Research groups and builders of service robots need a right hand that can use objects made for people: cups, tools, door handles, bags. Simple grippers drop too many of these. The product is a five-finger robot hand of about human size that bolts to a robot arm. Each finger closes on its own command. The thumb can lie beside the palm or oppose the fingers, and bends separately. If the supply fails, the hand must not drop what it holds.

It works indoors, in dry rooms, and is not washed down. It drives for about 2 s in every 10 and holds in between. This is a premium product: performance in a small space comes before piece cost. We expect to sell 1,000 a year.

The maker is a small robotics firm with its own machining, assembly and test benches. Its outside suppliers cover printing, moulding, casting, sheet work, gears, springs, heat treatment, coatings and electronics.

| Need | Target or limit |
|---|---|
| Length, arm face to longest fingertip | 240 mm at most |
| Width across the palm, without the thumb | 90 mm at most |
| Mass | 650 g at most |
| Grip force | 10 N at a fingertip, 15 N on the thumb's pad |
| Load survived by one fingertip, power off | 78 N |
| Load carried on the four fingers | 50 N |
| Finger curl; thumb swing | at least 150°; at least 65° |
| Any full movement, unloaded | 1.2 s at most |
| Fingertip repeatability; smallest force change sensed | 0.3 mm; 1 N |
| Supply and data | 24 V, 48 W at most; RS485; five-pin 12 mm aviation plug at the wrist |
| Arm | spigot 38 h6, up to 9 mm long, 52 mm outside; four radial M3 screws at quarter turns, 5 mm from the hand's end face |

## Design

**What a fingertip asks of its drive**

Three demands shape the hand: 10 N at a fingertip, 78 N survived with the power off, and a grip that stays when the supply goes. I start with one finger.

A motor for every joint would give the most freedom. Two drives for each finger means eight side by side, and even at 11 mm each they need 88 mm. The palm has 90 mm less two walls, about 86 mm. At some 30 g a drive, twelve would also take 360 g of the 650 g. So each finger gets one drive and two coupled joints, and the thumb gets two drives, one to swing it and one to bend its three other joints. That is six drives for twelve joints.

I could put the motors in the fingers, but a 10 mm gear motor strong enough is 33 mm long and the first segment is only 32 mm between joints. Tendons from the palm would fit. A straight finger under 78 N, loaded 72 mm from the knuckle, asks 5.6 N m there. On a pulley of 7 mm radius that is 800 N, and a 1 mm steel rope breaks near 600 N; a thicker one tires quickly on so small a pulley. I choose push rods driven by lead screws. They carry the overload, and a fine thread locks itself.

A steel link couples the joints. It crosses from the palm side of the knuckle bracket to the back of the outer segment. With the finger open, the outer segment turns 1.89 times as fast as the first. The rod's lever about the knuckle is then 5.67 mm. For a pad 40 mm beyond the middle joint, 10 N asks 10 × (32 + 1.89 × 40) / 5.67 = 190 N in the rod. Bending the finger lowers this, so open is the worst place. The same sum for 78 N gives 1,480 N.

**A drive that fits behind a finger**

The screw is No. 6-32, with a lead of 0.794 mm. The gear motor with its 25:1 reducer gives 0.00256 × 25 × 0.82 × 1.25 A = 66 mN m. At 40% screw efficiency that makes about 205 N, and 262 N at the 1.6 A limit. The lead angle is under 5°, so the thread holds once friction passes about 0.07; greased bronze on steel gives about 0.1.

Speed costs something. At 29,400 rpm the rod moves 15.6 mm/s and covers its 10.3 mm in 0.66 s. Reducers of this size are usually rated near 12,000 rpm for continuous running. A slower motor of the same size would not give both force and speed, so this stays open: the supplier must rate the reducer for strokes under a second at this speed, or it must be changed, and reducer life must be proved.

The 1,480 N must not pass through small balls. The screw's collar pushes on a thrust bearing rated at 590 N static, backed by two disc springs. At 360 N they have given 0.3 mm and the collar lands on the case. The load cell at the tail has its own overload stops. The rod is the nut and the eye in one piece of phosphor bronze, so no joint between them needs room.

In line, the drive measures 73.5 mm from tail ball to rod pin, which suits the palm. It suits neither place in the thumb: the base segment is 56 mm between joints, and the swing drive must lie across the heel. There the motor sits beside the screw, 10.8 mm away, and drives it through three spur gears. Ball to pin falls to about 45 mm. The 1.5:1 gears also recover force from a shorter motor: 181 N rated for bending, 130 N for swinging.

**Carrying the loads to the wrist**

A milled 6061 plate is the backbone. Four rods at 205 N run about 7.8 mm behind the middle of its web, which is 6.4 N m of bending, so two rails 8 mm deep run along its edges. A moulded structural palm would save a piece, but it would creep under preload and let the drives' seats wander. At the wrist, 50 N on the fingers acts about 130 mm from the thinnest legs. Two legs of 6.1 × 6.5 mm have a modulus of 86 mm³, so they see about 75 MPa before local peaks.

Each knuckle bracket hands its thrust to the frame through a 3 mm dowel: 1,480 / (3 × 2.8) = 176 MPa on the hole. Two M2 screws only hold the bracket down. In the overload the link adds its own thrust and the knuckle axle carries about 2,240 N. If the thin side of the bracket's eye, 0.9 mm by twice 1.8 mm, takes half, it sees 346 MPa. That is beyond 6061 and within 7075, so the brackets are 7075. The finger cores use the same alloy.

The first segment has two 1.2 mm plates of 301 spring steel outside the bracket. They leave the middle free for link, rod and spring. Laser cutting gives the outline, and reaming in a jig gives the holes. Shouldered axles of hardened 420 set the plates 6 mm apart over a 5.8 mm bracket.

**Play, multiplied by nineteen**

At the open fingertip, rod movement is multiplied by 107.6 / 5.67 = 19. Just 0.03 mm of play in a rod pin becomes almost 0.6 mm, twice the repeatability allowed. Tighter pins would bind, so return springs hold every joint against its rod. Position is read on a strip beside each screw. A 1 N change at the tip is 19 N at the tail, where the 500 N load cell sits.

**Skin and grip**

White and black covers are injection moulded in PC-ABS. A thousand hands take four thousand of each finger half, which justifies tools, and moulding gives thin, drafted walls with screw seats included. The palm splits into back and palm shells, 1.8 mm thick. The wrist cuff is two bonded halves, because its waist would trap a single core. Pads, sleeves and tips are moulded NBR. The joints stay open, as the hand works dry.

**Wires, assembly and service**

No wire enters a finger. Each drive has its own servo board and a four-wire lead to the main board inside the wrist, which makes 8 V from 24 V. The thumb's lead crosses two moving axes in a slack loop and lies in a slit grommet in an open slot, so it can be fitted with its plug on.

The drives are built, shimmed and tested first. Fingers, swing drive and thumb then go onto the open frame, and the whole mechanism runs before the palm's covers close over it. The palm shell slips in under the thumb, the back shell follows with four screws, and cuff and flange come last from the wrist. Service reverses this down to the open frame. To change a finger's drive, that finger's bonded dowel must be loosened and drawn out, and its bonded rubber sleeve must come off.

**Check against the brief**

- Length: met, 140 + 32 + 45.8 = 217.8 mm.
- Palm width: met, 80.7 mm.
- Mass: to be weighed. The budget of 540 g leaves 110 g in hand.
- Fingertip 10 N: 190 N needed against 205 N rated, before pin friction. With friction I expect about 1.3 A, slightly over the 1.25 A rating and under the 1.6 A limit. So 10 N is not yet met at the rating: the supplier must rate the motor for 1.3 A at this duty, or the finger needs a stronger one. To be tested.
- Thumb 15 N on the pad: I estimate 149 N against 181 N rated; to be tested. Sideways is weaker. At up to 81 mm from the swing axis, with the thumb straightest, 15 N asks 1.2 N m against 0.79 rated and 1.58 peak. The locked screw holds it, but the motor cannot push that hard at its rating. I have to ask the buyer whether 15 N is wanted sideways too; if so, the swing drive needs more torque.
- 78 N on a fingertip: to be tested. The wrist legs see 78 × 184 / 86 = 167 MPa before local peaks, and I expect the frame to yield locally at holes and corners without breaking. Before release the lasting bend must be worked out, and the frame thickened where it yields if that tilts the hand or shifts the drives' seats.
- 50 N carried: met for a steady load, with about 75 MPa in the wrist legs, where 6061-T6 yields near 275 MPa, and 50 × 142 / (2 × 4.5) = 790 N in each M4 screw at the frame's foot, which bears over 4,000 N. Fatigue at the legs' sharp steps is still to be worked out.
- Curl and swing: met, about 174° and 75°.
- Movement time: to be tested. The slowest is the thumb's bend, at most 10.3 mm at 10.4 mm/s, or 1.0 s at the motor's no-load speed; friction and the return springs will take some of the margin.
- Duty: a finger winding loses 1.25² × 1.6 = 2.5 W while driving, 0.5 W on average. It bears 0.6² × 1.6 = 0.58 W without end. That margin is thin with six drives in one closed hand, so heat and reducer life are to be tested.
- Grip without power: to be tested, also under vibration. The thread needs a friction of 0.07 to lock and I expect about 0.1. If it creeps back, the screw must get a finer thread or the motor a brake.
- Repeatability and force sensing: to be tested.
- Supply and data: met. The 8 V rail is limited to 5 A, 40 W, which leaves 8 W for conversion loss; RS485 and the five-pin socket are fitted.
- Arm: met, with a 38 H7 bore 10 mm deep, a 52 mm flange and four radial M3 holes.
- Volume and cost: the processes suit 1,000 a year; cost is not yet worked out.

design.py (build123d, millimetres) builds the pieces and their assembly, and ends with product, the parts list, where each made piece names the folder of its shop programs. Its other words: bodies: what moves as one, the first standing still; joins: how the copies of a body hold; joints: a tree, each at 0 in the pose drawn; stops: copies that meet at the end of a range; loops: pins that close a linkage; couples: gears, screws, belts and cables; springs: their two ends; order: each copy with the way it comes from, and how far; show: about six seconds of the product at work; stands: false if it is held, hung or bolted down; mounted: what a wall, door or bench holds; carries: the load of its use; yearly: how many are made in a year; spec: the ratings, loads, sizes and flows of such a product; drives: what moves each axis; tools: tool points with their payload; harnesses: wires and cables with their ends, holds and runs, cut to length; tolerances: datums, sizes and fits that matter, by piece. Part 1 of 3:

FILE: design.py
"""Five-finger robot hand, right: six linear servo actuators move twelve joints through linkages."""

import functools
import math
from bisect import bisect
from itertools import accumulate

from build123d import *


# ---- Fits and fasteners
AXLE_D, AXLE_PRESS, AXLE_RUN = 3, 2.985, 3.03  # ground axle or dowel; reamed holes that grip it or turn on it
PIN_D, PIN_GROUND, PIN_RUN = 2, 2.012, 2.04  # reamed hole that grips an oversize ground pin (310 MPa round the thinnest eye); the pin; reamed hole that turns on it
SPIGOT_D, GRIP = 2.5, 0.02  # a plate's reamed hole for an axle's shouldered end; what a pressed end or bush is larger
ROD_PIN_D, ROD_PIN_PRESS, ROD_PIN_RUN = 2.5, 2.485, 2.53  # ISO 8734 dowel in a rod's eye
SPRING_PIN_D, SPRING_PIN_HOLE = 1.5, 1.6  # ISO 8734 dowel that a return spring hooks on
PIVOT_BUSH_D = 3.8  # reamed seat of a finger joint's bronze bush
BUSH_D, BUSH_L = 4.5, 3  # ISO 3547 wrapped bush
M12_CLEAR, M16_CLEAR, M2_CLEAR, M4_CLEAR = 1.3, 1.8, 2.2, 4.3
M2_SINK, M4_SINK = 4.5, 9  # ISO 10642 heads
HEAD_BORE = 3.5  # for ISO 7045 M1.6 heads
DRAFT, LEAD_IN, PIN_LEAD_IN = 1, 0.3, 0.2

# ---- Wrist
FLANGE_D, FLANGE_H = 52, 10
FIT_D, FIT_DEPTH = 38, 10  # bored H7; takes the arm's 38 h6 spigot
RIM_HOLE, RIM_BORE, RIM_BORE_DEPTH, RIM_Z = 3.5, 6, 2.5, 5  # four radial M3 screws
NECK_D, NECK_TOP, CABLE_HOLE = 47, 15.5, 12
FOOT_Z, FOOT_SCREW_X, FOOT_THREAD = 14.5, 13, 8.6
SOCKET_Z, SOCKET_Y, SOCKET_PANEL, SOCKET_POCKET = 26, 27, 2, 17.6
SOCKET_THREAD, SOCKET_HOLE, SOCKET_PIN_R, NUT_FLATS, NUT_H = 12, 12.2, 2.7, 14, 2  # GX12 aviation socket, M12 x 1

# ---- Palm: z, x from, x to, y of the palm side, y of the back, fullness of the back and of the palm side
PALM = (
    (10, -26, 26, -26, 26, 2, 2),
    (22, -25.8, 25.8, -25.8, 25.8, 2, 2),
    (34, -25, 25, -25, 24.2, 2, 2),
    (41, -25.2, 25.2, -24.8, 21.6, 2.1, 2.1),
    (46, -28.5, 28, -25.2, 18.4, 2.7, 2.5),
    (51, -33.5, 32.3, -25.6, 16.2, 3.6, 3.2),
    (59, -37.6, 35.8, -26, 15.5, 4.6, 3.6),
    (72, -39.2, 37.1, -25.8, 15.5, 5, 3.6),
    (82, -40, 37.6, -22.2, 15.5, 5, 3.6),
    (94, -41, 38, -16.6, 15.5, 5, 3.6),
    (108, -41.9, 38.3, -15.8, 15.5, 5.8, 4),
    (121, -42.3, 38.4, -15.8, 15.4, 6.4, 4.6),
    (128, -42.1, 38.2, -15.3, 14.6, 6.4, 4.8),
    (133, -41.2, 37, -14.4, 12.6, 6.4, 4.8),
)
SCOOP_X, SCOOP_Y = 40, -32  # hollow that the thumb swings in: z, half width, depth
SCOOP = ((45, 24, 12), (50, 30, 19), (57, 33.8, 25.6), (76, 33.8, 25.6), (86, 31, 24.5), (93, 26, 22.8), (98, 19, 20.5), (103, 12, 14))
SHELL_WALL, CUFF_WALL, RIM_T, LIP_H = 1.8, 2.05, 0.95, 1.2  # at each seam a lip lies inside a rim
CUFF_Z, CUFF_LIP, CUFF_SCOOP_Y, SEAM_GAP = 50.5, 1.5, -15.4, 0.1
CUFF_SPIGOT, CUFF_LIP_T = ((49.9, -31.3, 30.3, -24.45, 15.4, 3.45, 3.1), (CUFF_Z + CUFF_LIP, -31.2, 30.2, -24.4, 14.9, 3.45, 3.1)), 1.2  # slides into the shells
WINDOW_X, WINDOW_Z, TONGUE_TOP, TONGUE_H = (10.6, 30), 74, 70.4, 6.4  # the thumb's window; a tongue of the back shell closes its outer side
WINDOW = ((WINDOW_X[0], 40, 1), (46, 40, 1), (46, TONGUE_TOP, 1), (WINDOW_X[1], TONGUE_TOP, 1), (WINDOW_X[1], WINDOW_Z, 1), (WINDOW_X[0], WINDOW_Z, 1))
PAD = ((-46, 55, 1), (3.5, 55, 2), (4, 84, 18), (19, 98.5, 18), (44, 100.5, 1), (44, 129.2, 1), (0, 129.6, 200), (-46, 126, 1))
LID, LID_T = ((-45, 126.3), (-22.5, 128.7), (-4, 129.9), (16, 129.7), (42, 128.8)), 1.2  # wall that closes the palm under the knuckles
HOLLOW_D, HOLLOW = 12, ((15.4, 125.2), (11.9, 133))  # blends in the back between the knuckles: y and z at the ends of their floor
PAD_PROUD, PAD_SUNK, PAD_EDGE_Y = 0.7, 0.5, -9.5
SHELL_SCREWS = ((34.6, 118), (-38.3, 116), (33.3, 73.5), (-35, 76))
BOSS_D, INSERT_D, SHELL_HEAD_Y = 5.2, 2.6, 5.8  # 2.6 is the hole that the M1.6 heat-set insert asks for; its knurl is larger

# ---- Frame: levels in y, from the palm side to the back
FRAME_FRONT, SEAT_Y, WEB_Y, LEG_Y, FRAME_BACK = -3.5, -3, -0.2, 3, 4.5
RAIL_ROOT_X = 27.5  # the rails carry the grip's bending, so they keep their full height past the ears and the tail bar
BAY_X, BAY_R, BAR_RELIEF = (-30.1, 29.9), 1.55, 0.8  # the rails widen at their roots; a step in the tail bar's end clears the round corner
BAR_Z, BAR_H, BAR_SCREWS, BAR_SCREW_Z, SPOT_FACE = 56.9, 6.4, (-15.4, -0.3, 15.5), 59.2, 18
BOARD_W, BOARD_H, BOARD_T, BOARD_Z = 42, 33, 1.6, 33.5
BOARD_HOLES = tuple((x, y) for y in (-13, 7.5) for x in (-17.5, 17.5))
FINGER_HEADERS, THUMB_HEADERS, INLET_HEADER = (-16.4, -8.4, 0.6, 15.8), ((-8.6, 12), (8.6, 12)), (-6, 4.4)

# ---- Fingers: X along the finger, Y toward the palm side, Z along the pins
FINGERS = {  # knuckle x and z, fan angle, outer segment, side of the actuator's board
    "index": (26.5, 139.5, 2, "medium", -1),
    "middle": (7.3, 140, 0, "long", 1),
    "ring": (-12, 139.8, -3, "medium", 1),
    "little": (-31.2, 138, -6, "short", 1),
}
OUTER = {"long": (45.8, 25, 21.5), "medium": (43, 22.5, 21), "short": (35.5, 17, 18)}  # length, place of the bend, length of the black tip
KNUCKLE_RANGE, MIDDLE_RANGE = 85, 91
MIDDLE = (32, 2.5)  # middle joint from the knuckle
CRANK = (-5, -5.7)  # rod pin from the knuckle
ANCHOR = (-3.5, 4.3)  # link pin in the bracket, whose ends stop the open finger
LUG = (-4, -3.5)  # link pin from the middle joint
TAIL = (-78.5, -6.2)  # actuator's ball from the knuckle
SPRING_PIN = (-0.6, -4.9)
LINK_T, SLOT_W, CORE_SLOT_W, FORK_W, PLATE_T, PLATE_Z = 2, 2.2, 3.2, 5.8, 1.2, 3
CHEEK_Z = PLATE_Z + PLATE_T
BRACKET_SLOT, CORE_SLOT, THUMB_CORE_SLOT = -7.2, 2.6, -2.6  # where the forks' slots end
BRACKET_SCREWS, BRACKET_TOE, BRACKET_HEEL, BRACKET_Y, BRACKET_FOOT_Y = (-19.8, -28.8), -17, -31.5, 6.5, 10.2
BRACKET_DOWEL, BRACKET_DOWEL_L = sum(BRACKET_SCREWS) / 2, 10
DOWEL_SEAT = 3.02  # the dowel goes in by hand, in retaining compound: the actuator lies where a press would need its anvil
FIRST = ((-9, -9.3, 8.2, 6.7), (0, -9.6, 8.6, 7.25), (8, -9.6, 8.6, 7.3), (18, -9, 7.4, 7.1), (28, -8.3, 6.7, 6.8), (37, -7.8, 6.8, 6.4))  # x, back, palm side, half width
FULL, TIP_LEAN, CORE_LEAN = 3.2, 29, 27
WAIST_R, WAIST_AT = 7, (-2.4, 10.1)  # hollow across the rubber pad, from the outer segment's bend
SLEEVE_T, EAR_R, EAR_Z, FINGER_HEAD_Z = 0.9, 3.6, 6.9, 5.8

# ---- Thumb: X along the base segment, Y toward the pad side, Z along the pins
SWING_AT, SWING_OUT, SWING_RANGE = (20.5, -17.7), 15, 75
BASE_U, BASE_Z, BASE_RISE, BEND_RANGE = 11.3, 61, 39, (-4, 31)
THUMB_MIDDLE, THUMB_END = (56, 4), (22, 1.6)  # from the base joint; from the middle joint
TIP_ANGLE = 22
BASE_ANCHOR = (-0.3, 8.5)  # link pin in the swing bracket, from the base joint
THUMB_LUG = (-2.4, -6.2)  # link axle from the middle joint
THUMB_CRANK = (-2, -12.3)  # rod pin from the middle joint
TIP_ANCHOR = (-0.3, 4)  # tip link's pin in the base plates, from the middle joint
TIP_LUG = (-3.8, -6.2)  # tip link's pin from the end joint
THUMB_TAIL = (9, -7.2)
SEAT_PINS, COVER_PEG, TIP_SPRING_PIN = ((8.2, -0.8), (8.2, 2.2)), (36, 0), (0.6, -9.2)
COVER_SCREW, SEAM_SCREWS = (49.2, 9.9), ((47.6, -14.1), (3.2, -11.3))
TIP_CORE_W, MID_PLATE_Z, THUMB_LINK_Z, THUMB_LINK_T, BASE_PLATE_Z = 8.4, 4.3, 5.7, 1, 6.8
THUMB_AXLE, END_AXLE = 16.3, 11
AXLES = {  # each step's diameter and where it ends, from the middle outward; the shoulders set the plates' spacing
    "finger": ((AXLE_D, PLATE_Z), (SPIGOT_D + GRIP, CHEEK_Z)),
    "base": ((AXLE_D, BASE_PLATE_Z), (SPIGOT_D + GRIP, THUMB_AXLE / 2)),
    "thumb": ((3.5, MID_PLATE_Z), (AXLE_D + GRIP, END_AXLE / 2), (AXLE_D - 0.03, THUMB_AXLE / 2)),
    "end": ((AXLE_D, MID_PLATE_Z), (SPIGOT_D + GRIP, END_AXLE / 2)),
}
CHEEK_HEAD_Z, END_HEAD_Z, COVER_HEAD_Z, SEAM_HEAD_Z = 9.1, 6.7, 7.3, 6.4
COVER = ((-7, -15.4, 15, 10.4), (10, -15.6, 15.2, 10.8), (30, -15.7, 15.3, 10.9), (45, -15.8, 14.5, 10.8), (55, -15.7, 11.8, 10.3), (67, -11.6, 8, 9))
COVER_WALL = 1.4
CREASE, CREASE_H = ((4.6, 6.4, 0.9), (30, -0.5, 0.3)), 0.3
KNUCKLE = ((-11, -15.5, 9, 9.8), (-5, -16.1, 9, 9.9), (0, -16.6, 8.4, 9.9), (5, -15.7, 7.1, 9.7), (11, -12.7, 6.8, 9), (18, -10.8, 6.8, 8.2), (27, -9.2, 6.8, 7.4))
THUMB_TIP = ((-3, -10, 4.5, 7), (5, -9.4, 5, 7), (11.5, -8.6, 5, 6.8), (17, -7.6, 3.8, 6.3))
THUMB_TIP_L = 23.6
SWING_CRANK_R, SWING_CRANK_ANGLE, SWING_TAIL, SWING_Z = 8.2, 124, (-27.9, -12), 59.6
BARREL_LOW, BARREL_HIGH = 56.5, 69.5
BRACKET_SILL, BRACKET_LINTEL, BRACKET_WALL = 1.7, 5.6, 2.8  # way for the thumb's lead
LOWER_EAR_Z, UPPER_EAR_Z = BARREL_LOW - 0.1 - BUSH_L, BARREL_HIGH + 0.1
MOUNT_SCREWS, MOUNT_Y = ((20.7, 48.5), (16, 75.8), (21, 75.8)), -5.9
MOUNT_X, MOUNT_Z, MOUNT_FOOT_X, MOUNT_NECK_X = (12.4, 25), (45.7, 78.6), 17.4, 17.6
CLIP_D, GROMMET_BORE, GROMMET_L, GROMMET_SQUEEZE = 4, 2.5, 5, 0.2  # the thumb's lead is laid into an open slot of the mount, in a slit rubber grommet
CLIP_AT = (15.3, SEAT_Y - CLIP_D / 2 + GROMMET_SQUEEZE)  # the mount's screws squeeze the grommet against the frame
SWING_SEAT_SCREWS = ((-28.7, 62.8), (-23.9, 62.8))
SWING_SEAT_X, SEAT_R = (-30.9, -22), 5.8

# ---- Return springs: they open each joint against its rod, so that no play is left in pins, thread or ball
# Wire, outside, inside of the hooks, first pin to the coils, coils as fitted. Small hooks keep their bending under 1100 MPa, 45% of the wire's strength.
FINGER_SPRING, TIP_SPRING, SWING_SPRING = (0.5, 3.8, 2.1, 2.5, 13.9), (0.45, 3.2, 2.3, 2.4, 10), (0.6, 4.2, 1.8, 2.8, 24.4)
HOOK_Z, FINGER_COILS_Z = 1.3, 0.95  # hooks lie beside the link, in the core's fork; a finger's coils lie nearer the middle, clear of the plate
COIL_WIRE, COIL_D, COIL_PITCH, COIL_TURNS, COIL_LEGS, COIL_PRELOAD = 0.85, 5.55, 0.86, 5, (5.8, 8), 50  # torsion spring on the thumb's base axle, of music wire EN 10270-1 DH
POST_NECK, POST_HEAD, POST_STANDS, POST_RIDGES = (1.4, 0.7), (2.6, 0.4), 2.2, 2.03  # spring posts: diameter and length; how far the one in the frame stands out, and its size over the grooves
SPRING_LUG_Z, SPRING_LUG_T, SPRING_LUG_R, SPRING_LUG_ANGLE, FRAME_POST_X = 52, 1.2, 6, 102, -17.5

# ---- Actuators: Z along the rod from the tail ball's centre, Y toward the servo board
SCREW_D, LEAD, STROKE = 3.5, 0.794, 11  # No. 6-32 UNC; the joints use 10.3 of the stroke at most
CASE_W, CASE_LOW, CASE_HIGH, CASE_R = 11, -5.6, 7.6, 1
NOSE_W, NOSE_LOW = 6.9, -4.8
BALL_D, BALL_W, RING_D, RING_SEAT, RING_W, BALL_ROOM = 6.8, 5, 9, 8.97, 3, 7.5  # spherical plain bearing 3 x 9 x 5
STAKE_LIP, STAKE_GROOVE, STAKE_H = 8.3, (9.5, 10.5), 0.3  # the seat's rim is staked over the ring
STUD_END, STUD_THREAD = 0.2 - BALL_W / 2, 5.6  # the stud ends inside the ball, so that its screw clamps the ball
SENSOR_Z, SENSOR_HEAD_Z, CASE_Z, BEARING_Z, WEB = 3, 3.5, 6.3, 41.6, 0.6
BEARING_D, BEARING_W = 7, 3  # ball bearing 683
JOURNAL_D = 2.99  # ground h6; it slides in the 683's bore, so that the thrust goes to the disc springs
DISC_BORE, DISC_T, DISC_H = 3.2, 0.5, 0.7  # DIN 2093 disc spring 8 x 3.2 x 0.5
THRUST_D, THRUST_W, THRUST_BORE = 8, 3.5, 8.2  # thrust ball bearing F3-8M
COLLAR_D, COLLAR_L, COLLAR_BORE, WASHER_T, WASHER_BORE = 9, 1.2, 9.2, 0.5, 3.7
# Discs (+0.2, -0.1 the pair), thrust bearing (-0.1) and machined lengths (0.05 each way) scatter. Each stack is gauged dry from the case's face,
# and gets the shims, 0.05 to 0.55, that leave 0.03 to 0.08 of end float; this sets the overload gap too. The return springs keep the float on the pull side.
SHIM_D, SHIM_BORE, SHIM_T, END_FLOAT = 6, 3.05, 0.3, 0.05
OVERLOAD_GAP = 0.3  # at 360 N the two disc springs have given so far, and the collar lands on the case
DISC_AT = BEARING_W + 0.1  # levels from the ball bearing's rear face
THRUST_AT = DISC_AT + 2 * DISC_H
SHIM_AT = THRUST_AT + THRUST_W
COLLAR_AT = SHIM_AT + SHIM_T
WASHER_AT = COLLAR_AT + COLLAR_L
PILOT_AT = WASHER_AT + END_FLOAT + WASHER_T
PILOT_L, PILOT_D, PILOT_PLAY, NOSE_FLANGE, NUT_L, NUT_TOP, CAP_T = 1, 6, 0.03, 3, 4.45, 3.2, 2
SPLIT_AT = PILOT_AT + PILOT_L
CAP_AT = PILOT_AT + NUT_L + STROKE + PILOT_L
FRONT_AT = CAP_AT + CAP_T
STACK_SEATS = ((COLLAR_BORE, COLLAR_AT - OVERLOAD_GAP), (THRUST_BORE, DISC_AT), (BEARING_D, 0))
SCREW_TIP, RELIEF_D, RELIEF_L, DRIVE_SLOT = 26.7, 2.45, 1.2, (1.1, 2.1)
MOTOR_D, MOTOR_BORE, MOTOR_L, THUMB_MOTOR_L, REDUCER_L, MOTOR_LEAD_X = 10, 10.03, 33, 28, 8, 2.6
ROD_D, ROD_PLAY, ROD_THREAD, ROD_DRILL = 5, 0.04, 17.9, (2.7, 19.2)
RODS = {"finger": (21.5, 90, False), "bend": (22.9, 0, True), "swing": (22.9, 90, True)}  # length to the eye's centre, way of its pin, flats
EYE_END, EYE_T, EYE_FLATS, SPACER_D, SPACER_BORE, LONG_SPACER_L = 2.4, 3, 3.3, 4, 2.6, 2.7
TIE_SCREWS = tuple((x, y) for x in (-4.4, 4.4) for y in (-4.4, 4.4))
CAP_SCREWS, FOLD_CAP_SCREWS, M12_DEPTH = tuple((x, y) for x in (-2.2, 2.2) for y in (-3.5, 6.4)), ((-4.15, 0), (4.15, 0)), 3.7
SERVO_W, SERVO_L, SERVO_T, SERVO_Y, SERVO_Z, CHANNEL_FLOOR, FLEX_T = 8, 29, 0.8, 5.7, 8.4, 5.4, 0.2
STRIP_Y, STRIP_T, STRIP_W = 4.7, 0.5, 2.2
WIPER_Y, WIPER_T, WIPER_ROOT, WIPER_TIP, WIPER_PRESS, CARRIER_KEY = 3.9, 0.08, 0.9, 4.2, 0.25, (1.5, 1.5, 0.8)  # key: place, width, depth
RIBS, RIB_Z, RIB_PITCH, RIB_W, RIB_DEPTH = 6, 17.5, 2, 0.8, 0.15
MODULE, PRESSURE_ANGLE, PINION_TEETH, WHEEL_TEETH, GEAR_W, BACKLASH = 0.3, 25, 16, 24, 2.2, 0.03
GEAR_L, IDLER_L, HUB_HOLE, HUB_WALL = 2.8, 2.55, 5.4, 0.65
SHAFT_D, SHAFT_FLAT, BOND_PLAY = 2, 0.25, 0.03  # pinion and screw gear slide onto a flat by hand, and retaining compound fills the play
IDLER_AXLE_D, IDLER_BORE, IDLER_SPIGOT_L = 2.45, 2.5, 0.55  # the idler's axle stands on its shoulders between the web and the lid
IDLER_Y = MODULE * (PINION_TEETH + WHEEL_TEETH) / 2
FOLD = IDLER_Y + MODULE * PINION_TEETH  # motor beside the screw in the folded actuator
HOUSING_Z, GEAR_Z, FOLD_BEARING_Z, SADDLE_Z, SADDLE_Y = 7.1, 7.5, 10.4, 33, 8.3
LID_SCREWS = tuple((x, FOLD + y) for x, y in TIE_SCREWS if y > 0)
LID_DOWELS, LID_DOWEL_D, LID_DOWEL_L, LID_DOWEL_PRESS, LID_DOWEL_SLIP = tuple((x, (IDLER_Y + FOLD) / 2) for x in (-3.9, 3.9)), 1.5, 4, 1.495, 1.51
GEAR_ROOM, WHEEL_ROOM_R, PINION_ROOM_R = FOLD_BEARING_Z - WEB - HOUSING_Z, 4.15, 3

UP = (Align.CENTER, Align.CENTER, Align.MIN)
DOWN = (Align.CENTER, Align.CENTER, Align.MAX)
STANDING = Plane((0, 0, 0), x_dir=(0, 0, 1), z_dir=(0, 1, 0))  # rows run up the hand
FLAT = Plane.XZ  # outlines in x and z; its normal points out of the palm


# ======== Outlines and lofts

def plus(*points):
    return tuple(map(sum, zip(*points)))


def polar(r, angle):
    return r * math.cos(math.radians(angle)), r * math.sin(math.radians(angle))


def turned(point, angle):
    return plus(polar(point[0], angle), polar(point[1], angle + 90))


def belt(circles, grow=0):
    """The face inside a belt laid anticlockwise round circles (x, y, r); a negative r is a hollow."""
    circles = [(Vector(x, y), r + grow) for x, y, r in circles]
    normals = [math.atan2((b - a).Y, (b - a).X) - math.acos(max(-1, min(1, (p - q) / (b - a).length))) for (a, p), (b, q) in zip(circles, circles[1:] + circles[:1])]
    on = lambda circle, t: circle[0] + Vector(math.cos(t), math.sin(t)) * circle[1]
    edges = []
    for k, circle in enumerate(circles):
        start, end = normals[k - 1], normals[k]
        sweep = (end - start) % math.tau if circle[1] > 0 else -((start - end) % math.tau)
        if abs(circle[1]) > 1e-9:
            edges.append(Edge.make_three_point_arc(on(circle, start), on(circle, start + sweep / 2), on(circle, end)))
        edges.append(Edge.make_line(on(circle, end), on(circles[(k + 1) % len(circles)], end)))
    return Face(Wire(edges))


def outline(corners, grow=0):
    """The face inside corners (x, y, radius), anticlockwise."""
    circles = []
    for k, (x, y, r) in enumerate(corners):
        here = Vector(x, y)
        back, on = ((Vector(*corners[j % len(corners)][:2]) - here).normalized() for j in (k - 1, k + 1))
        centre = here + (back + on).normalized() * (r / math.sin(math.acos(back.dot(on)) / 2))
        circles.append((centre.X, centre.Y, math.copysign(r, on.cross(back).Z)))
    return belt(circles, grow)


def oblong(x0, x1, y0, y1, r):
    return (x0, y0, r), (x1, y0, r), (x1, y1, r), (x0, y1, r)


def prism(face, low, high, at=Plane.XY):
    return Solid.extrude(at.offset(low) * face, at.z_dir * (high - low))


def drafted(corners, levels, draft, grow=0, at=Plane.XY):
    """A prism through levels whose outline grows by the draft angle away from level 0."""
    slope = math.tan(math.radians(draft))
    return Solid.make_loft([at.offset(z) * outline(corners, grow + slope * abs(z)).outer_wire() for z in levels], ruled=True)


def peg(at, along, d, length, draft=0):
    plane = Plane(at, z_dir=along)
    return Solid.make_cone(d / 2, d / 2 + length * math.tan(math.radians(draft)), length, plane) if draft else Solid.make_cylinder(d / 2, length, plane)


def block(x0, x1, y0, y1, z0, z1):
    return Solid.make_box(x1 - x0, y1 - y0, z1 - z0, Plane((x0, y0, z0)))


def cut(*shapes):
    add(list(shapes), mode=Mode.SUBTRACT)


def keep(shape):
    add(shape, mode=Mode.INTERSECT)


def section(x, y0, y1, z0, z1, above, below, spans, draft, side, mid):
    """A full oval across X, widest at z = mid; side 1 or -1 gives one half."""
    y, half, edges = (y0 + y1) / 2, (y1 - y0) / 2, []
    for high, power in ((z1 - mid, above), (z0 - mid, below)):
        lean = math.tan(math.radians(draft)) * abs(high)
        turns = [k * math.pi / 400 for k in range(401)]
        reach = [(abs(math.cos(t)) ** power + abs(math.sin(t)) ** power) ** (-1 / power) for t in turns]
        fine = [Vector(x, y + (half - lean * r * math.sin(t)) * r * math.cos(t), mid + high * r * round(math.sin(t), 12)) for t, r in zip(turns, reach)]
        run = [0, *accumulate((b - a).length for a, b in zip(fine, fine[1:]))]
        spots = [(bisect(run, s := run[-1] * k / spans) - 1, s) for k in range(1, spans)]
        points = [fine[0], *(fine[i] + (fine[i + 1] - fine[i]) * ((s - run[i]) / (run[i + 1] - run[i])) for i, s in spots), fine[-1]]
        ways = [Vector(0, -lean, way * high).normalized() * (run[-1] / spans) for way in (1, -1)]
        edges.append(Edge.make_spline(points, ways, parameters=list(range(spans + 1)), scale=False))
    return Wire([edges[side < 0], Edge.make_line((x, y0, mid), (x, y1, mid))] if side else edges)


def even(rows, count):
    """Rows at even steps, on curves that pass through the given ones without overshoot."""
    steps = [math.hypot(b[0] - a[0], max(abs(v - u) for u, v in zip(a[1:5], b[1:5]))) for a, b in zip(rows, rows[1:])]
    rates = [[(v - u) / h for u, v in zip(a, b)] for a, b, h in zip(rows, rows[1:], steps)]
    slopes = [rates[0], *([2 * p * q / (p + q) if p * q > 0 else 0 for p, q in zip(a, b)] for a, b in zip(rates, rates[1:])), rates[-1]]
    out = []
    for i in range(count):
        s, k = i * sum(steps) / (count - 1), 0
        while k < len(steps) - 1 and s > steps[k]:
            s, k = s - steps[k], k + 1
        t, h = s / steps[k], steps[k]
        out.append([(1 + 2 * t) * (1 - t) ** 2 * a + t * (1 - t) ** 2 * h * p + t * t * (3 - 2 * t) * b + t * t * (t - 1) * h * q for a, b, p, q in zip(rows[k], rows[k + 1], slopes[k], slopes[k + 1])])
    return out


def inset(rows, wall, count):
    """The rows of the surface that lies a wall further in; it runs a little past both ends."""
    rows = even(rows, count)
    near = [(rows[max(k - 1, 0)], rows[min(k + 1, count - 1)]) for k in range(count)]
    rows = [[r[0], *(r[i] + wall * math.hypot(1, (b[i] - a[i]) / (b[0] - a[0])) * (1 if i % 2 else -1) for i in range(1, 5)), *r[5:]] for r, (a, b) in zip(rows, near)]
    rows[0][0] -= 0.1 * abs(wall)
    rows[-1][0] += 0.1 * abs(wall)
    return rows


@functools.cache
def lofted(rows, wall=0, side=0, count=12, spans=12, draft=DRAFT):
    """A smooth solid along X through rows (x, y0, y1, z0, z1, fullness above, below)."""
    return Solid.make_loft([section(*r, spans, draft, side, -0.3 * side * bool(wall)) for r in inset(rows, wall, count)])


def limb(rows, wall=0, side=0, full=FULL, count=10, draft=DRAFT):
    """A finger's or thumb's body through rows (x, back, palm side, half width)."""
    return lofted(tuple((x, y0, y1, -z, z, *(n or [full]) * 2) for x, y0, y1, z, *n in rows), wall, side, count, 12, draft)


def domed(rows, tip, lean, full):
    """Rows closed by a round end at x = tip that leans toward the palm side."""
    x, y0, y1, z = rows[-1][:4]
    ends = [(f, (tip - x) * math.sqrt(1 - f * f)) for f in (0.97, 0.9, 0.8, 0.65, 0.5, 0.3, 0.12)]
    return (*rows, *((x + d, (y0 + y1) / 2 + lean * d - f * (y1 - y0) / 2, (y0 + y1) / 2 + lean * d + f * (y1 - y0) / 2, f * z, 2 + (full - 2) * f) for f, d in ends))


# ======== Palm: shells, pad and flange

def palm(wall=0, side=0):
    return STANDING * lofted(PALM, wall, side, 42, *((30, DRAFT) if side > 0 else (22, 0.7)))


def scoop(wall=0):
    return Pos(0, SCOOP_Y) * (STANDING * lofted(tuple((z, SCOOP_X - w, SCOOP_X + w, -d, d, 2.1, 2.1) for z, w, d in SCOOP), -wall, 1, 20))


def finger_place(name):
    x, z, fan = FINGERS[name][:3]
    return Pos(x, 0, z) * Rot(0, fan, 0) * Location(Plane((0, 0, 0), x_dir=(0, 0, 1), z_dir=(1, 0, 0)))


def fanned(name):
    """The plane of the palm under a finger: x across it, y along it from the knuckle."""
    x, z, fan = FINGERS[name][:3]
    return Plane(Pos(x, 0, z) * Rot(0, fan, 0) * Location(FLAT))


def seam_face(edge, outer, inner, y, ends):
    """A strip along one side of the seam, between two depths under the skin."""
    lines = [[(r[edge], y, r[0]) for r in inset(PALM, depth, 42)[ends:-ends]] for depth in (outer, inner)]
    return Face(Wire([Edge.make_spline([Vector(p) for p in line]) for line in lines] + [Edge.make_line(lines[0][k], lines[1][k]) for k in (0, -1)]))


def seam_band(edge, outer, inner, high, ends):
    return Solid.extrude(seam_face(edge, outer, inner, -0.2, ends), (0, high + 0.2, 0))


def above(z):
    return block(-60, 60, -40, 40, z, 150)


def shell_side(side):
    """What is left for a shell above the cuff and its lip."""
    return above(CUFF_Z + SEAM_GAP) - (palm(RIM_T, side) - above(CUFF_Z + CUFF_LIP + SEAM_GAP))


def tongue():
    """The back shell's side wall runs on past the seam, beside the thumb."""
    wall = Solid.make_loft([seam_face(2, 0.05, 1.7, 0, 3).outer_wire(), seam_face(2, 0.3, 1.55, -TONGUE_H, 3).outer_wire()], ruled=True)
    return wall & drafted(oblong(20, 50, CUFF_Z + CUFF_LIP + SEAM_GAP, TONGUE_TOP - 0.3, 1), (-1, TONGUE_H + 1), -DRAFT, 0, FLAT)


def cuff_spigot(wall, side):
    return STANDING * lofted(CUFF_SPIGOT, wall, side, 2, 22)


def cuff(side):
    """Half of the sleeve round the wrist: two halves, glued, as its waist would not leave one core"""
    skin, lip = (drafted(oblong(-50, 50, FLANGE_H + 0.02, top - 0.02, 1), (-30, 0, 30), -0.6 * DRAFT, 0, FLAT) for top in (CUFF_Z, CUFF_Z + CUFF_LIP))
    with BuildPart() as half:
        add(palm(side=side) & skin)
        add(cuff_spigot(0, side) & lip)
    return half.part


def cuff_room(side, grow=0):
    room = (palm(CUFF_WALL - grow, side) - above(CUFF_SPIGOT[0][0] + grow)) + cuff_spigot(CUFF_LIP_T - grow, side)
    return room if side > 0 else room - (scoop(SHELL_WALL - grow) & block(0, 50, -40, CUFF_SCOOP_Y - grow, 40, 60))


def make_back_cuff():
    socket = (0, SOCKET_Y, SOCKET_Z)
    with BuildPart() as room:
        add(cuff_room(1))
        add(peg((0, SOCKET_Y - SOCKET_PANEL - NUT_H, SOCKET_Z), (0, -1, 0), SOCKET_POCKET, 6, 20))
        with BuildSketch(FLAT.offset(SOCKET_PANEL - SOCKET_Y)):  # holds the nut while the socket is screwed in
            with Locations((0, SOCKET_Z)):
                RegularPolygon(NUT_FLATS / 2 + 0.15, 6, major_radius=False)
        extrude(amount=NUT_H + 0.5, taper=-DRAFT)
    with BuildPart() as half:
        add(cuff(1))
        add(peg(socket, (0, -1, 0), 18.6, 8, 28))  # socket boss
        cut(room.part)
        cut(peg(plus(socket, (0, 1, 0)), (0, -1, 0), SOCKET_HOLE, 5))
        cut(*(seam_band(edge, RIM_T, 2.3, LIP_H + 0.1, 2) - above(CUFF_Z - 0.9) for edge in (1, 2)))  # rebate for the lip
    return half.part


def make_palm_cuff():
    with BuildPart() as half:
        add(cuff(-1))
        cut(scoop(), block(WINDOW_X[0] - 4, 50, -40, 5, CUFF_Z + 0.02, CUFF_Z + 5))
        cut(cuff_room(-1))
        add([seam_band(edge, RIM_T + SEAM_GAP, CUFF_WALL - 0.05, LIP_H, 3) - above(CUFF_Z - 1) for edge in (1, 2)])  # locating lip
    return half.part


def knuckle_hollows():
    start, end = (Vector(0, *at) for at in HOLLOW)
    run, xs = (end - start).normalized(), [finger[0] for finger in FINGERS.values()]
    return [peg(start + Vector((a + b) / 2, 0, 0) + run.cross(Vector(HOLLOW_D / 2, 0, 0)), run, HOLLOW_D, 12) for a, b in zip(xs, xs[1:])]


def make_back_shell():
    with BuildPart() as room:
        add(palm(SHELL_WALL, 1))
        cut(*(peg((x, FRAME_BACK, z), (0, 1, 0), BOSS_D, 15, DRAFT) for x, z in SHELL_SCREWS))
    with BuildPart() as shell:
        add(palm(side=1))
        keep(shell_side(1))
        cut(room.part)
        for name in FINGERS:  # a scallop round each knuckle; the edge does not roll down onto it, so a bent finger shows its rod
            cut(drafted(oblong(-7.8, 7.8, -8.4, 8, 2.5), (-17, -3), -DRAFT, 0.2, fanned(name)))
        cut(*knuckle_hollows())
        cut(seam_band(1, RIM_T, 2.3, LIP_H + 0.1, 2) & above(CUFF_Z + 3), seam_band(2, RIM_T, 2.3, LIP_H + 0.1, 2) & above(TONGUE_TOP))  # rebate for the lip
        add(tongue())
        for x, z in SHELL_SCREWS:
            cut(peg((x, FRAME_BACK - 1, z), (0, 1, 0), M16_CLEAR, 4), peg((x, SHELL_HEAD_Y, z), (0, 1, 0), 3.15, 14, 0.5))
    return shell.part


def pad_room(grow):
    return drafted(PAD, (-PAD_EDGE_Y, 30), DRAFT, grow - 0.3, FLAT)


def swing_relief(grow=0):
    """The window's rim is thinner over the swing actuator's nose"""
    return drafted(oblong(6, WINDOW_X[0] + 1, 55, 76, 1), (12, 17.1 + grow), -DRAFT, 0.3 + grow, FLAT)


def make_palm_shell():
    with BuildPart() as lid:
        add(drafted((*((x, z - LID_T, 0.5) for x, z in LID), *((x, z, 0.5) for x, z in reversed(LID))), (0.3 - FRAME_FRONT, 17), 0.7, 0, FLAT))
        cut(*(drafted(oblong(-3.2, 3.2, -16, -5, 0.5), (3, BRACKET_Y + 1.1), -DRAFT, 0.1, fanned(name)) for name in FINGERS))
    with BuildPart() as room:
        add(palm(SHELL_WALL, -1))
        cut(scoop(SHELL_WALL))
        cut(lid.part)
        for x, z in SHELL_SCREWS:  # cored bosses that run into the side walls
            boss = drafted(oblong(*sorted((x - math.copysign(BOSS_D / 2, x), x + math.copysign(8, x))), z - BOSS_D / 2, z + BOSS_D / 2, BOSS_D / 2 - 0.1), (0.02, 26), DRAFT, 0, FLAT)
            cut(boss - peg((x, 0.5, z), (0, -1, 0), INSERT_D, 27, -DRAFT))
    with BuildPart() as recess:
        add(pad_room(0.1))
        cut(palm(PAD_SUNK, -1))
    with BuildPart() as shell:
        add(palm(side=-1))
        keep(shell_side(-1))
        cut(scoop())
        cut(recess.part)
        cut(room.part)
        cut(drafted(WINDOW, (-1, 30), DRAFT, -0.2, FLAT), swing_relief())
        cut(prism(outline(((-5.7, TONGUE_TOP - 1, 0), (-9.3, TONGUE_TOP + 11, 0), (-9.3, TONGUE_TOP - 1, 0))), WINDOW_X[1] - 1.5, 50, Plane.YZ))  # bevel that passes the thumb
        for name in FINGERS:  # the fingers close between low teeth
            cut(drafted(oblong(-7.6, 7.6, -9.1, 5, 0.8), (3, 20), DRAFT, 0, fanned(name)))
        add([seam_band(edge, RIM_T + SEAM_GAP, SHELL_WALL - 0.03, LIP_H, 3) & above(z + 0.5) for edge, z in ((1, CUFF_Z + 3), (2, TONGUE_TOP))])  # locating lip
        cut(*(peg((x, 0.5, z), (0, -1, 0), INSERT_D, 3.5) for x, z in SHELL_SCREWS))
    return shell.part


def make_palm_pad():
    with BuildPart() as pad:
        add(palm(-PAD_PROUD, -1))
        keep(pad_room(0))
        cut(palm(PAD_SUNK, -1))
    return pad.part


def make_wrist_flange():
    with BuildPart() as flange:
        with BuildSketch(Plane.XZ):
            Polygon((FIT_D / 2 + 0.5, 0), (FLANGE_D / 2 - 0.5, 0), (FLANGE_D / 2, 0.5), (FLANGE_D / 2, FLANGE_H - 0.1), (NECK_D / 2, FLANGE_H - 0.1), (NECK_D / 2, NECK_TOP - 0.5),
                    (NECK_D / 2 - 0.5, NECK_TOP), (CABLE_HOLE / 2, NECK_TOP), (CABLE_HOLE / 2, FIT_DEPTH), (FIT_D / 2, FIT_DEPTH), (FIT_D / 2, 0.5), align=None)
        revolve(axis=Axis.Z)
        cut(block(-30, 30, FRAME_FRONT - 0.05, FRAME_BACK + 0.05, FOOT_Z, NECK_TOP))  # slot for the frame
        for angle in range(0, 360, 90):
            rim, inward = (*polar(FLANGE_D / 2, angle), RIM_Z), (*polar(-1, angle), 0)
            cut(peg(rim, inward, RIM_HOLE, 9), peg(rim, inward, RIM_BORE, RIM_BORE_DEPTH))
        with Locations(Plane((0, 0, FIT_DEPTH), x_dir=(1, 0, 0), z_dir=(0, 0, -1))):
            with Locations((-FOOT_SCREW_X, 0), (FOOT_SCREW_X, 0)):
                CounterSinkHole(M4_CLEAR / 2, M4_SINK / 2, 8, 90)
    return flange.part


# ======== Fingers: shells and rubber

def ear(at, r, low, high):
    with BuildPart() as pad:
        with Locations((*at, low)):
            Cone(r, r - 0.05, high - low, align=UP)
        fillet(pad.edges().group_by(Axis.Z)[-1], 0.7)
    return pad.part


def screw_seat(at, head_z):
    cut(peg((*at, 0.5), (0, 0, 1), M16_CLEAR, head_z), peg((*at, head_z), (0, 0, 1), HEAD_BORE, 5, DRAFT))


@functools.cache
def sleeve_room():
    band = ((-2.6, -11, 0.5), (30.2, -11, 0.5), (29.6, -3.4, 3), (26, 1.6, 4), (24, 6, 6), (23.6, 11, 0.5), (9.4, 11, 0.5))
    oval = ((2.6, -5.7, 2.6), (26.3, -5, 4), (26.3, 5, 4), (2.6, 5.7, 2.6))
    with BuildPart() as room:
        add(drafted(band, (-9, -0.5, 9), DRAFT))
        cut(prism(outline(oval), 2.5, 12, Plane.XZ))  # white oval on the back
        cut(limb(FIRST, SLEEVE_T))
    return room.part


def finger_room(grow=0):
    room = ((-10, -8.1, 0.5), (-3.8, -8.1, 2), (3, -6.5, 5), (40, -5.2, 0.5), (40, 12, 0.5), (28.4, 12, 0.5), (26.2, 3.7, 1), (19, 4.1, 8), (6.5, 5.9, 0.3), (6.5, 12, 0.5), (-10, 12, 0.5))
    rod = drafted(oblong(-12, CRANK[0] + 2.8, CRANK[1] - 2.85, CRANK[1] + 2.85, 2.8), (-0.01, 1.6), -20, grow)
    return drafted(room, (-0.01, CHEEK_Z + grow), -3 * DRAFT, 0.18 + grow) + rod


@functools.cache
def make_finger_shell_right():
    side = ((-7.6, -11, 0.5), (31.4, -11, 0.5), (31.4, -0.5, 0.5), (27.4, 3.6, 2), (26, 10, 0.5), (6.8, 10, 0.5), (6.8, 7.2, 0.4), (-7.6, 7.2, 7))
    with BuildPart() as shell:
        add(limb(FIRST, side=1))  # two halves, with a seam down the back
        keep(drafted(side, (-0.1, 9), -DRAFT))
        cut(sleeve_room())
        add(ear(MIDDLE, EAR_R, CHEEK_Z - 0.5, EAR_Z))
        cut(finger_room())
        cut(peg((*CRANK, 0), (0, 0, 1), ROD_PIN_D + 0.2, 5.2))  # keeps the rod pin in
        for at in ((0, 0), MIDDLE):
            screw_seat(at, FINGER_HEAD_Z)
    return shell.part


def make_finger_shell_left():
    return mirror(make_finger_shell_right(), Plane.XY)


def make_finger_sleeve():
    with BuildPart() as sleeve:
        add(limb(FIRST, -0.1))
        keep(sleeve_room())
    return sleeve.part


def outer_rows(size):
    length, bend, _ = OUTER[size]
    return ((-1, -10.2, 2.6, 6.3), (8, -9.3, 3.5, 6), (bend - 3, -7.9, 3.7, 5.7), (bend + 4, -5.6, 6, 5.6, 2.9), (length - 5.5, 1.3, 10.9, 5, 2.5))


def outer_body(size):
    return limb(domed(outer_rows(size), OUTER[size][0], math.tan(math.radians(TIP_LEAN)), 2.5), count=34, draft=0)


def core_line(size):
    """Centre and radius of the core's tip, and its corners on the back and on the palm side."""
    length, bend, _ = OUTER[size]
    return (length - 8, 4.6, 1.8), ((4, -6.4), (bend, -4.6)), ((bend - 1, 0), (11, -0.4))


def core_face(size, grow=0):
    tip, (root, back), (front, waist) = core_line(size)
    return belt(((*LUG, 2.2), (root[0], root[1] + 4, 4), (back[0] - 1, back[1] + 3, 3), tip, (front[0] - 1, front[1] + 8, -8), (waist[0], waist[1] + 8, -8), (0, 0, 2.9)), grow)


def black_side(size, grow=0):
    """Where the outer segment is rubber: its palm side and all of its tip."""
    length, bend, cap = OUTER[size]
    start = length - cap
    return prism(outline(((4.8, 20, 0.5), (4.8, 2.6, 1), (9.5, -1, 8), (start - 1.6, -0.4, 1), (start + 1.6, -10, 0.5), (60, -10, 0.5), (60, 20, 0.5)), grow), -25, 25)


def ear_room(grow=0):
    """Where the outer segment clears the first one's ears."""
    return prism(outline(((-20, -10.3, 0), (0.1, -10.3, 0), (0.45, -3.9, 0.2), (3.9, -3.7, 3), (4.1, 8, 0), (-20, 8, 0)), grow), -25, 25)


def core_channel(size, grow=0):
    (root, back), half = core_line(size)[1], FORK_W / 2 + 0.03 + grow
    tip = core_line(size)[0]
    with BuildPart() as channel:
        add(prism(belt(((*LUG, 2.2), (root[0], root[1] + 4, 4), (back[0] - 1, back[1] + 3, 3), tip, (tip[0], 16, 1), (-5, 16, 1)), grow), -5, 5))
        keep(prism(outline(((-7, -half, 0), (18, -half - 0.3, 0), (18, half + 0.3, 0), (-7, half, 0))), -10, 60, Plane.YZ))
    return channel.part


def outer_shell(size):
    with BuildPart() as shell:
        add(outer_body(size))
        cut(black_side(size))
        cut(ear_room())
        cut(core_channel(size))
    return shell.part


def tip_cover(size):
    with BuildPart() as cover:
        add(outer_body(size))
        keep(black_side(size))
        drill([plus((OUTER[size][1], 0), WAIST_AT)], 2 * WAIST_R)
        cut(prism(core_face(size), -FORK_W / 2, FORK_W / 2))
    return cover.part


def make_outer_shell_long():
    return outer_shell("long")


def make_outer_shell_medium():
    return outer_shell("medium")


def make_outer_shell_short():
    return outer_shell("short")


def make_finger_tip_long():
    return tip_cover("long")


def make_finger_tip_medium():
    return tip_cover("medium")


def make_finger_tip_short():
    return tip_cover("short")


# ======== Thumb: covers, shells and rubber

def cover_heel(grow=0):
    """The wall that closes the cover behind the actuator."""
    return drafted(((-8, -20, 0.5), (9.7, -20, 0.5), (0, -6.7, 0.5), (-8, -9, 0.5)), (-0.5, 12), 3 * DRAFT, grow - 0.2)


@functools.cache
def thumb_cover():
    side = ((-6.3, -0.4, 4), (1.1, -13, 3), (6, -17.2, 0.5), (68, -17.2, 0.5), (64.4, -11.2, 0.5), (57, -14.2, 17), (46.4, -11.4, 2), (46.2, -0.4, 8), (49.4, 6.6, 3), (53.2, 11, 1), (53.2, 17, 0.5),
            (11.5, 17, 0.5), (6.6, 12.2, 3), (3.8, 6.4, 5))
    with BuildPart() as room:
        add(limb(COVER, COVER_WALL, 1))
        cut(cover_heel())
        cut(peg((0, 0, THUMB_AXLE / 2), (0, 0, 1), 5.6, 4, DRAFT), peg((*COVER_SCREW, END_AXLE / 2), (0, 0, 1), 5, 6, DRAFT))
        cut(peg((*COVER_PEG, BASE_PLATE_Z + 0.1), (0, 0, 1), 2.8, 4, DRAFT))
        for at in SEAM_SCREWS:
            cut(peg((*at, -1), (0, 0, 1), 3.5, 9, DRAFT), peg((*at, END_AXLE / 2), (0, 0, 1), 5, 4, DRAFT))
    with BuildPart() as cover:
        add(limb(COVER, side=1))
        add(limb(COVER, -CREASE_H, 1) & prism(belt(CREASE), 9, 12))
        cut(room.part)
        keep(drafted(side, (-0.1, 12), -DRAFT))
        screw_seat((0, 0), CHEEK_HEAD_Z)
        screw_seat(COVER_SCREW, COVER_HEAD_Z)
    return cover.part


def make_thumb_cover_front():
    with BuildPart() as cover:
        add(thumb_cover())
        cut(*(peg((*at, -1), (0, 0, 1), 1.1, 5.2) for at in SEAM_SCREWS))
    return cover.part


def make_thumb_cover_back():
    with BuildPart() as cover:
        add(thumb_cover())
        for at in SEAM_SCREWS:
            cut(peg((*at, -1), (0, 0, 1), 1.6, SEAM_HEAD_Z + 2), peg((*at, SEAM_HEAD_Z), (0, 0, 1), 3, 9, DRAFT))
        mirror(about=Plane.XY, mode=Mode.REPLACE)
    return cover.part


@functools.cache
def thumb_sleeve_room():
    band = ((11.6, -16, 0.5), (20.6, -16, 0.5), (20, -4.4, 3), (16.4, 0.4, 4), (17, 9, 0.5), (5.2, 9, 0.5), (6.8, 0, 8), (6, -7.4, 4), (10.6, -11.4, 3))
    with BuildPart() as room:
        add(drafted(band, (-12, -0.5, 12), DRAFT))
        cut(limb(KNUCKLE, SLEEVE_T, full=4))
    return room.part


def thumb_room(grow=0):
    room = ((-13, -20, 0.5), (-3.9, -20, 0.5), (-3.9, -15.1, 0.4), (2.5, -15, 4), (11, -10, 6), (28, -6.6, 0.5), (28, 10, 0.5), (19.2, 10, 0.5), (18.4, 3.7, 0.6), (-13, 3.7, 0.5))
    links = ((-13, -9.6, 0.5), (0.6, -9.6, 3), (4.2, -1, 3), (5, 3.8, 2), (2, 12, 0.5), (-13, 12, 0.5))
    with BuildPart() as pocket:
        add(drafted(links, (-0.01, THUMB_AXLE / 2 + grow), -3 * DRAFT, 0.32 + grow))
        cut(peg((*THUMB_LUG, THUMB_LINK_Z + THUMB_LINK_T + 0.15), (0, 0, 1), 5.2, 3, DRAFT))  # keeps the link on its axle
        add(drafted(room, (-0.01, END_AXLE / 2 + grow), -3 * DRAFT, 0.25 + grow))
    return pocket.part


@functools.cache
def make_thumb_shell_front():
    side = ((-8.2, -14, 1.5), (-3.6, -15.2, 0.4), (-3.6, -19, 0.5), (23.2, -19, 0.5), (22.4, -1, 0.5), (18.6, 3, 1), (18.4, 10, 0.5), (4.3, 10, 0.5), (4.3, 3.5, 0.5), (0.6, 5, 4), (-4.4, 5.2, 5), (-8.8, -4.4, 8))
    with BuildPart() as shell:
        add(limb(KNUCKLE, side=1, full=4))
        keep(drafted(side, (-0.1, 11), -DRAFT))
        cut(thumb_sleeve_room())
        add(ear(THUMB_END, 3.9, END_AXLE / 2 - 0.5, 8.2))
        cut(thumb_room())
        cut(peg((*THUMB_LUG, 0), (0, 0, 1), AXLE_D + 0.1, THUMB_AXLE / 2), *(peg((*at, 0), (0, 0, 1), d + 0.2, 6.2) for at, d in ((THUMB_CRANK, ROD_PIN_D), (TIP_SPRING_PIN, SPRING_PIN_D))))
        screw_seat((0, 0), CHEEK_HEAD_Z)
        screw_seat(THUMB_LUG, CHEEK_HEAD_Z)
        screw_seat(THUMB_END, END_HEAD_Z)
    return shell.part


def make_thumb_shell_back():
    return mirror(make_thumb_shell_front(), Plane.XY)


def make_thumb_sleeve():
    with BuildPart() as sleeve:
        add(limb(KNUCKLE, -0.1, full=4))
        keep(thumb_sleeve_room())
    return sleeve.part


def thumb_core_face(grow=0):
    return belt(((*turned(TIP_LUG, -TIP_ANGLE), 2.2), (17, -2.2, 2.2), (0, 0, 2.9)), grow)


def make_thumb_tip():
    with BuildPart() as tip:
        add(limb(domed(THUMB_TIP, THUMB_TIP_L, -0.2, 2.8), full=2.8, count=24, draft=0))
        cut(prism(outline(((-6, -13, 0), (-1.8, -13, 0), (-0.6, -4.3, 0.4), (4.3, -4.3, 4.2), (4.3, 8, 0), (-6, 8, 0))), -9, 9))  # clears the ears
        cut(prism(thumb_core_face(), -TIP_CORE_W / 2, TIP_CORE_W / 2))
    return tip.part


# ======== Frame

def drill(points, d, low=-20, high=20):
    cut(*(peg((*at, low), (0, 0, 1), d, high - low) for at in points))

def lead_in(at, inward, d, size=LEAD_IN):
    cut(Solid.make_cone(d / 2 + size, d / 2 - 0.1, size + 0.1, Plane(at, z_dir=inward)))


def level(corners, y, to=FRAME_BACK + 1):
    """An outline in x and z, from one level in y to another."""
    return prism(outline(corners), -to, -y, FLAT)


def ring_seat(place, staked):
    """Seat of an actuator's spherical bearing: a shoulder takes the rod's push, and the staked rim its pull."""
    face, (inner, outer) = RING_W / 2, STAKE_GROOVE
    cut(place * peg((0, 0, -face), (0, 0, 1), RING_SEAT, RING_W + 1), place * peg((0, 0, 0), (0, 0, -1), BALL_ROOM, 6))
    if staked:
        add(place * tube(inner, STAKE_LIP, face, face + STAKE_H))
        cut(place * tube(outer, inner + 0.02, face - STAKE_H * (inner**2 - STAKE_LIP**2) / (outer**2 - inner**2), face + 1))


def aimed(tail, pin, board):
    """An actuator in a limb's plane, from its ball to its rod pin; board: 0 in that plane, 1 or -1 along the pins."""
    way = (Vector(*pin) - Vector(*tail)).normalized()
    return Location(Plane((*tail, 0), x_dir=(0, 0, -1), z_dir=way)) * Rot(0, 0, 90 * board)


def finger_drive_place(name):
    return finger_place(name) * aimed(TAIL, CRANK, FINGERS[name][4])


def make_palm_frame():
    rim = ((-18, FOOT_Z, 1), (18, FOOT_Z, 1), (20.6, 18, 3), (20.6, 44, 4), (33, 58, 5), (35, 73, 20), (36.2, 121.9, 1.5), (7, 122.8, 20), (-12, 122.6, 20),
           (-40.1, 119.6, 1.5), (-37.1, 74, 20), (-34.6, 58, 5), (-20.6, 44, 4), (-20.6, 18, 3))
    bay = (*((x, BAR_Z, BAY_R) for x in BAY_X), (31.6, 108, 0), (46, 108, 0), (46, 140, 0), (-50, 140, 0), (-50, 106, 0), (-34, 106, 0), (-31.8, 61.8, 3))
    with BuildPart() as frame:
        add(level(rim, FRAME_FRONT, FRAME_BACK))
        cut(level(bay, WEB_Y))  # the four finger actuators lie between two rails
        cut(level(oblong(-50, 50, 24, 37.5, 0), LEG_Y), level(oblong(-14.5, 14.5, 16.6, 30, 2.5), LEG_Y))  # under the main board
        for x, z in SHELL_SCREWS:  # ears between the shells' bosses
            x0, x1 = (x - 2.9, x + 8) if x > 0 else (x - 8, x + 2.9)
            if z > 100:
                add(level(oblong(x0, x1, z - 3, z + 3, 2), WEB_Y, FRAME_BACK) & level(rim, FRAME_FRONT))
            cut(level(oblong(x0, x1, z - 3, z + 3, 2.5), FRAME_FRONT - 1, 0))
        cut(level(oblong(-RAIL_ROOT_X, RAIL_ROOT_X, 44.5, BAR_Z + BAR_H, 0), LEG_Y))  # the ledge takes the tail bar's thrust; a straight driver reaches the tail screws over it
        cut(level(oblong(-14.5, 14.5, 28, 52.4, 4), FRAME_FRONT - 1), level(oblong(-9, 9, 8, 34, 0), FRAME_FRONT - 1))  # way for plugs and wires
        cut(level(oblong(-25, -5, 83, 101, 4), FRAME_FRONT - 1), level(oblong(3, 24, 83, 101, 4), FRAME_FRONT - 1))
        for name in FINGERS:
            plane = fanned(name)
            cut(prism(outline(oblong(-FORK_W / 2 - 0.03, FORK_W / 2 + 0.03, BRACKET_HEEL - 3, -5, 2.5)), -SEAT_Y, 5, plane))  # groove for the knuckle bracket
            cut(*(plane * peg((0, along, -3), (0, 0, 1), 2, 8) for along in BRACKET_SCREWS), plane * peg((0, BRACKET_DOWEL, -3), (0, 0, 1), DOWEL_SEAT, 8))
        for sides, low, high in ((MOUNT_X, LOWER_EAR_Z, MOUNT_Z[1]), ((MOUNT_FOOT_X, MOUNT_X[1]), *MOUNT_Z), (SWING_SEAT_X, SWING_Z - SEAT_R, SWING_Z + SEAT_R)):  # the pockets' sides take the swing thrust
            cut(prism(outline(oblong(*sides, low - 2.2, high + 2.2, 2), 0.05), -SEAT_Y, 5, FLAT))
        cut(*(peg((x, -5, BOARD_Z + z), (0, 1, 0), 2, 11) for x, z in BOARD_HOLES))
        cut(*(peg((x, -5, z), (0, 1, 0), M16_CLEAR, 11) for x, z in SHELL_SCREWS), *(peg((x, -5, z), (0, 1, 0), 2, 11) for x, z in MOUNT_SCREWS))
        cut(peg(FRAME_POST, (0, 1, 0), PIN_D, 11))
        with Locations(*(Plane((x, bar_screw_y(x), BAR_SCREW_Z), z_dir=(0, -1, 0)) for x in BAR_SCREWS), *(Plane((x, WEB_Y, z), z_dir=(0, 1, 0)) for x, z in SWING_SEAT_SCREWS)):
            CounterSinkHole(M2_CLEAR / 2, M2_SINK / 2, 6, 90)
        cut(*(peg((x, 0, FOOT_Z), (0, 0, 1), 4, FOOT_THREAD) for x in (-FOOT_SCREW_X, FOOT_SCREW_X)))
    return frame.part


def bar_screw_y(x):
    return SEAT_Y if x > MOUNT_X[0] else FRAME_FRONT


def tail_bar_blank():
    """A lobe round each bearing; the leads pass between them."""
    balls = [finger_drive_place(name).position for name in FINGERS]
    with BuildPart() as bar:
        add(block(balls[-1].X, balls[0].X, WEB_Y, balls[0].Y, BAR_Z, BAR_Z + BAR_H))
        add([prism(belt(((ball.X - SEAT_R, WEB_Y, 0), (ball.X + SEAT_R, WEB_Y, 0), (ball.X, ball.Y, SEAT_R))), BAR_Z, BAR_Z + BAR_H) for ball in balls])
        cut(block(BAY_X[1] - BAY_R, 40, -5, 20, BAR_Z - 1, BAR_Z + BAR_RELIEF))
        for right, left in zip(balls, balls[1:]):
            drill([((left.X + right.X) / 2, left.Y)], right.X - left.X - 2 * SEAT_R, BAR_Z, BAR_Z + BAR_H)
    return bar.part


def make_tail_bar(staked=True):
    with BuildPart() as bar:
        add(tail_bar_blank())
        for place in map(finger_drive_place, FINGERS):
            cut(place * peg((0, 0, RING_W / 2), (0, 0, 1), SPOT_FACE, 5))
            ring_seat(place, staked)
        cut(*(peg((x, -1, BAR_SCREW_Z), (0, 1, 0), 2, 7.5) for x in BAR_SCREWS))
    return bar.part


def make_main_board():
    with BuildPart() as board:
        with BuildSketch():
            RectangleRounded(BOARD_W, BOARD_H, 2)
            with Locations(*BOARD_HOLES):
                Circle(M2_CLEAR / 2, mode=Mode.SUBTRACT)
        extrude(amount=BOARD_T)
    return board.part


# ======== Finger linkage

def make_knuckle_bracket():
    foot, neck, top = -SEAT_Y, BRACKET_Y, BRACKET_FOOT_Y
    side = ((BRACKET_HEEL, foot, 0), (BRACKET_TOE, foot - 2.2, -2.2), (-12, 1, 2.2), (0, 0, 2.8), (*ANCHOR, neck - ANCHOR[1]), (-10, neck + 2.2, -2.2), (-14, top - 1, 1), (BRACKET_HEEL + 1, top - 1, 1))
    with BuildPart() as bracket:
        add(prism(belt(side), -FORK_W / 2, FORK_W / 2))
        cut(block(BRACKET_SLOT, 8, -10, 10, -SLOT_W / 2, SLOT_W / 2))
        drill([(0, 0)], PIVOT_BUSH_D)
        drill([ANCHOR], PIN_D)
        lead_in((*ANCHOR, FORK_W / 2), (0, 0, -1), PIN_D, PIN_LEAD_IN)
        cut(*(peg((x, 0, 0), (0, 1, 0), M2_CLEAR, top) for x in BRACKET_SCREWS), peg((BRACKET_DOWEL, 0, 0), (0, 1, 0), DOWEL_SEAT, top))
        lead_in((BRACKET_DOWEL, top, 0), (0, -1, 0), DOWEL_SEAT)
    return bracket.part


def plate(circles, thickness, holes):
    with BuildPart() as sheet:
        extrude(belt(circles), thickness, dir=(0, 0, 1))
        for d, points in holes.items():
            with Locations(*points):
                Hole(d / 2)
    return sheet.part


def make_finger_plate():
    """Its heel lies on the stop pin when the finger is open."""
    pin, heel = PIN_GROUND / 2, 0.8
    heel_at = plus(ANCHOR, turned((0.3, pin + heel), math.degrees(math.atan2(ANCHOR[1], ANCHOR[0]))))
    rim = ((*CRANK, 2.3), (*SPRING_PIN, 1.7), (6.2, -12.2, -8), (*MIDDLE, 2.9), (25.6, 7.2, -4), (12, 0.2, 3), (4.2, 5.5, -3), (0, 0, 3.6), (*ANCHOR, -pin), (*heel_at, heel), (-4.6, 1.4, 2))
    return plate(rim, PLATE_T, {SPIGOT_D: [(0, 0), MIDDLE], ROD_PIN_RUN: [CRANK], SPRING_PIN_HOLE: [SPRING_PIN]})


def link(length, eyes, waist, thickness, holes):
    """A straight link along X with an eye at each end."""
    run = [math.sqrt((r + 4) ** 2 - (waist / 2 + 4) ** 2) + 0.3 for r in eyes]
    y = waist / 2 + 4
    return plate(((0, 0, eyes[0]), (run[0], -y, -4), (length - run[1], -y, -4), (length, 0, eyes[1]), (length - run[1], y, -4), (run[0], y, -4)), thickness, holes)


def make_finger_link():
    length = math.dist(ANCHOR, plus(MIDDLE, LUG))
    return link(length, (2.2, 2.2), 2.4, LINK_T, {PIN_RUN: [(0, 0), (length, 0)]})


def finger_core(size):
    with BuildPart() as core:
        extrude(core_face(size), FORK_W / 2, both=True)
        cut(block(-12, CORE_SLOT, -10, 10, -CORE_SLOT_W / 2, CORE_SLOT_W / 2))
        drill([(0, 0)], PIVOT_BUSH_D)
        drill([LUG], PIN_D)
        lead_in((*LUG, FORK_W / 2), (0, 0, -1), PIN_D, PIN_LEAD_IN)
    return core.part


def make_finger_core_long():
    return finger_core("long")


def make_finger_core_medium():
    return finger_core("medium")


def make_finger_core_short():
    return finger_core("short")


def make_pivot_bush():
    with BuildPart() as bush:
        Cylinder((PIVOT_BUSH_D + GRIP) / 2, FORK_W, align=DOWN)
        chamfer(bush.edges().group_by(Axis.Z)[-1], 0.1)
        Hole(AXLE_RUN / 2)
    return bush.part
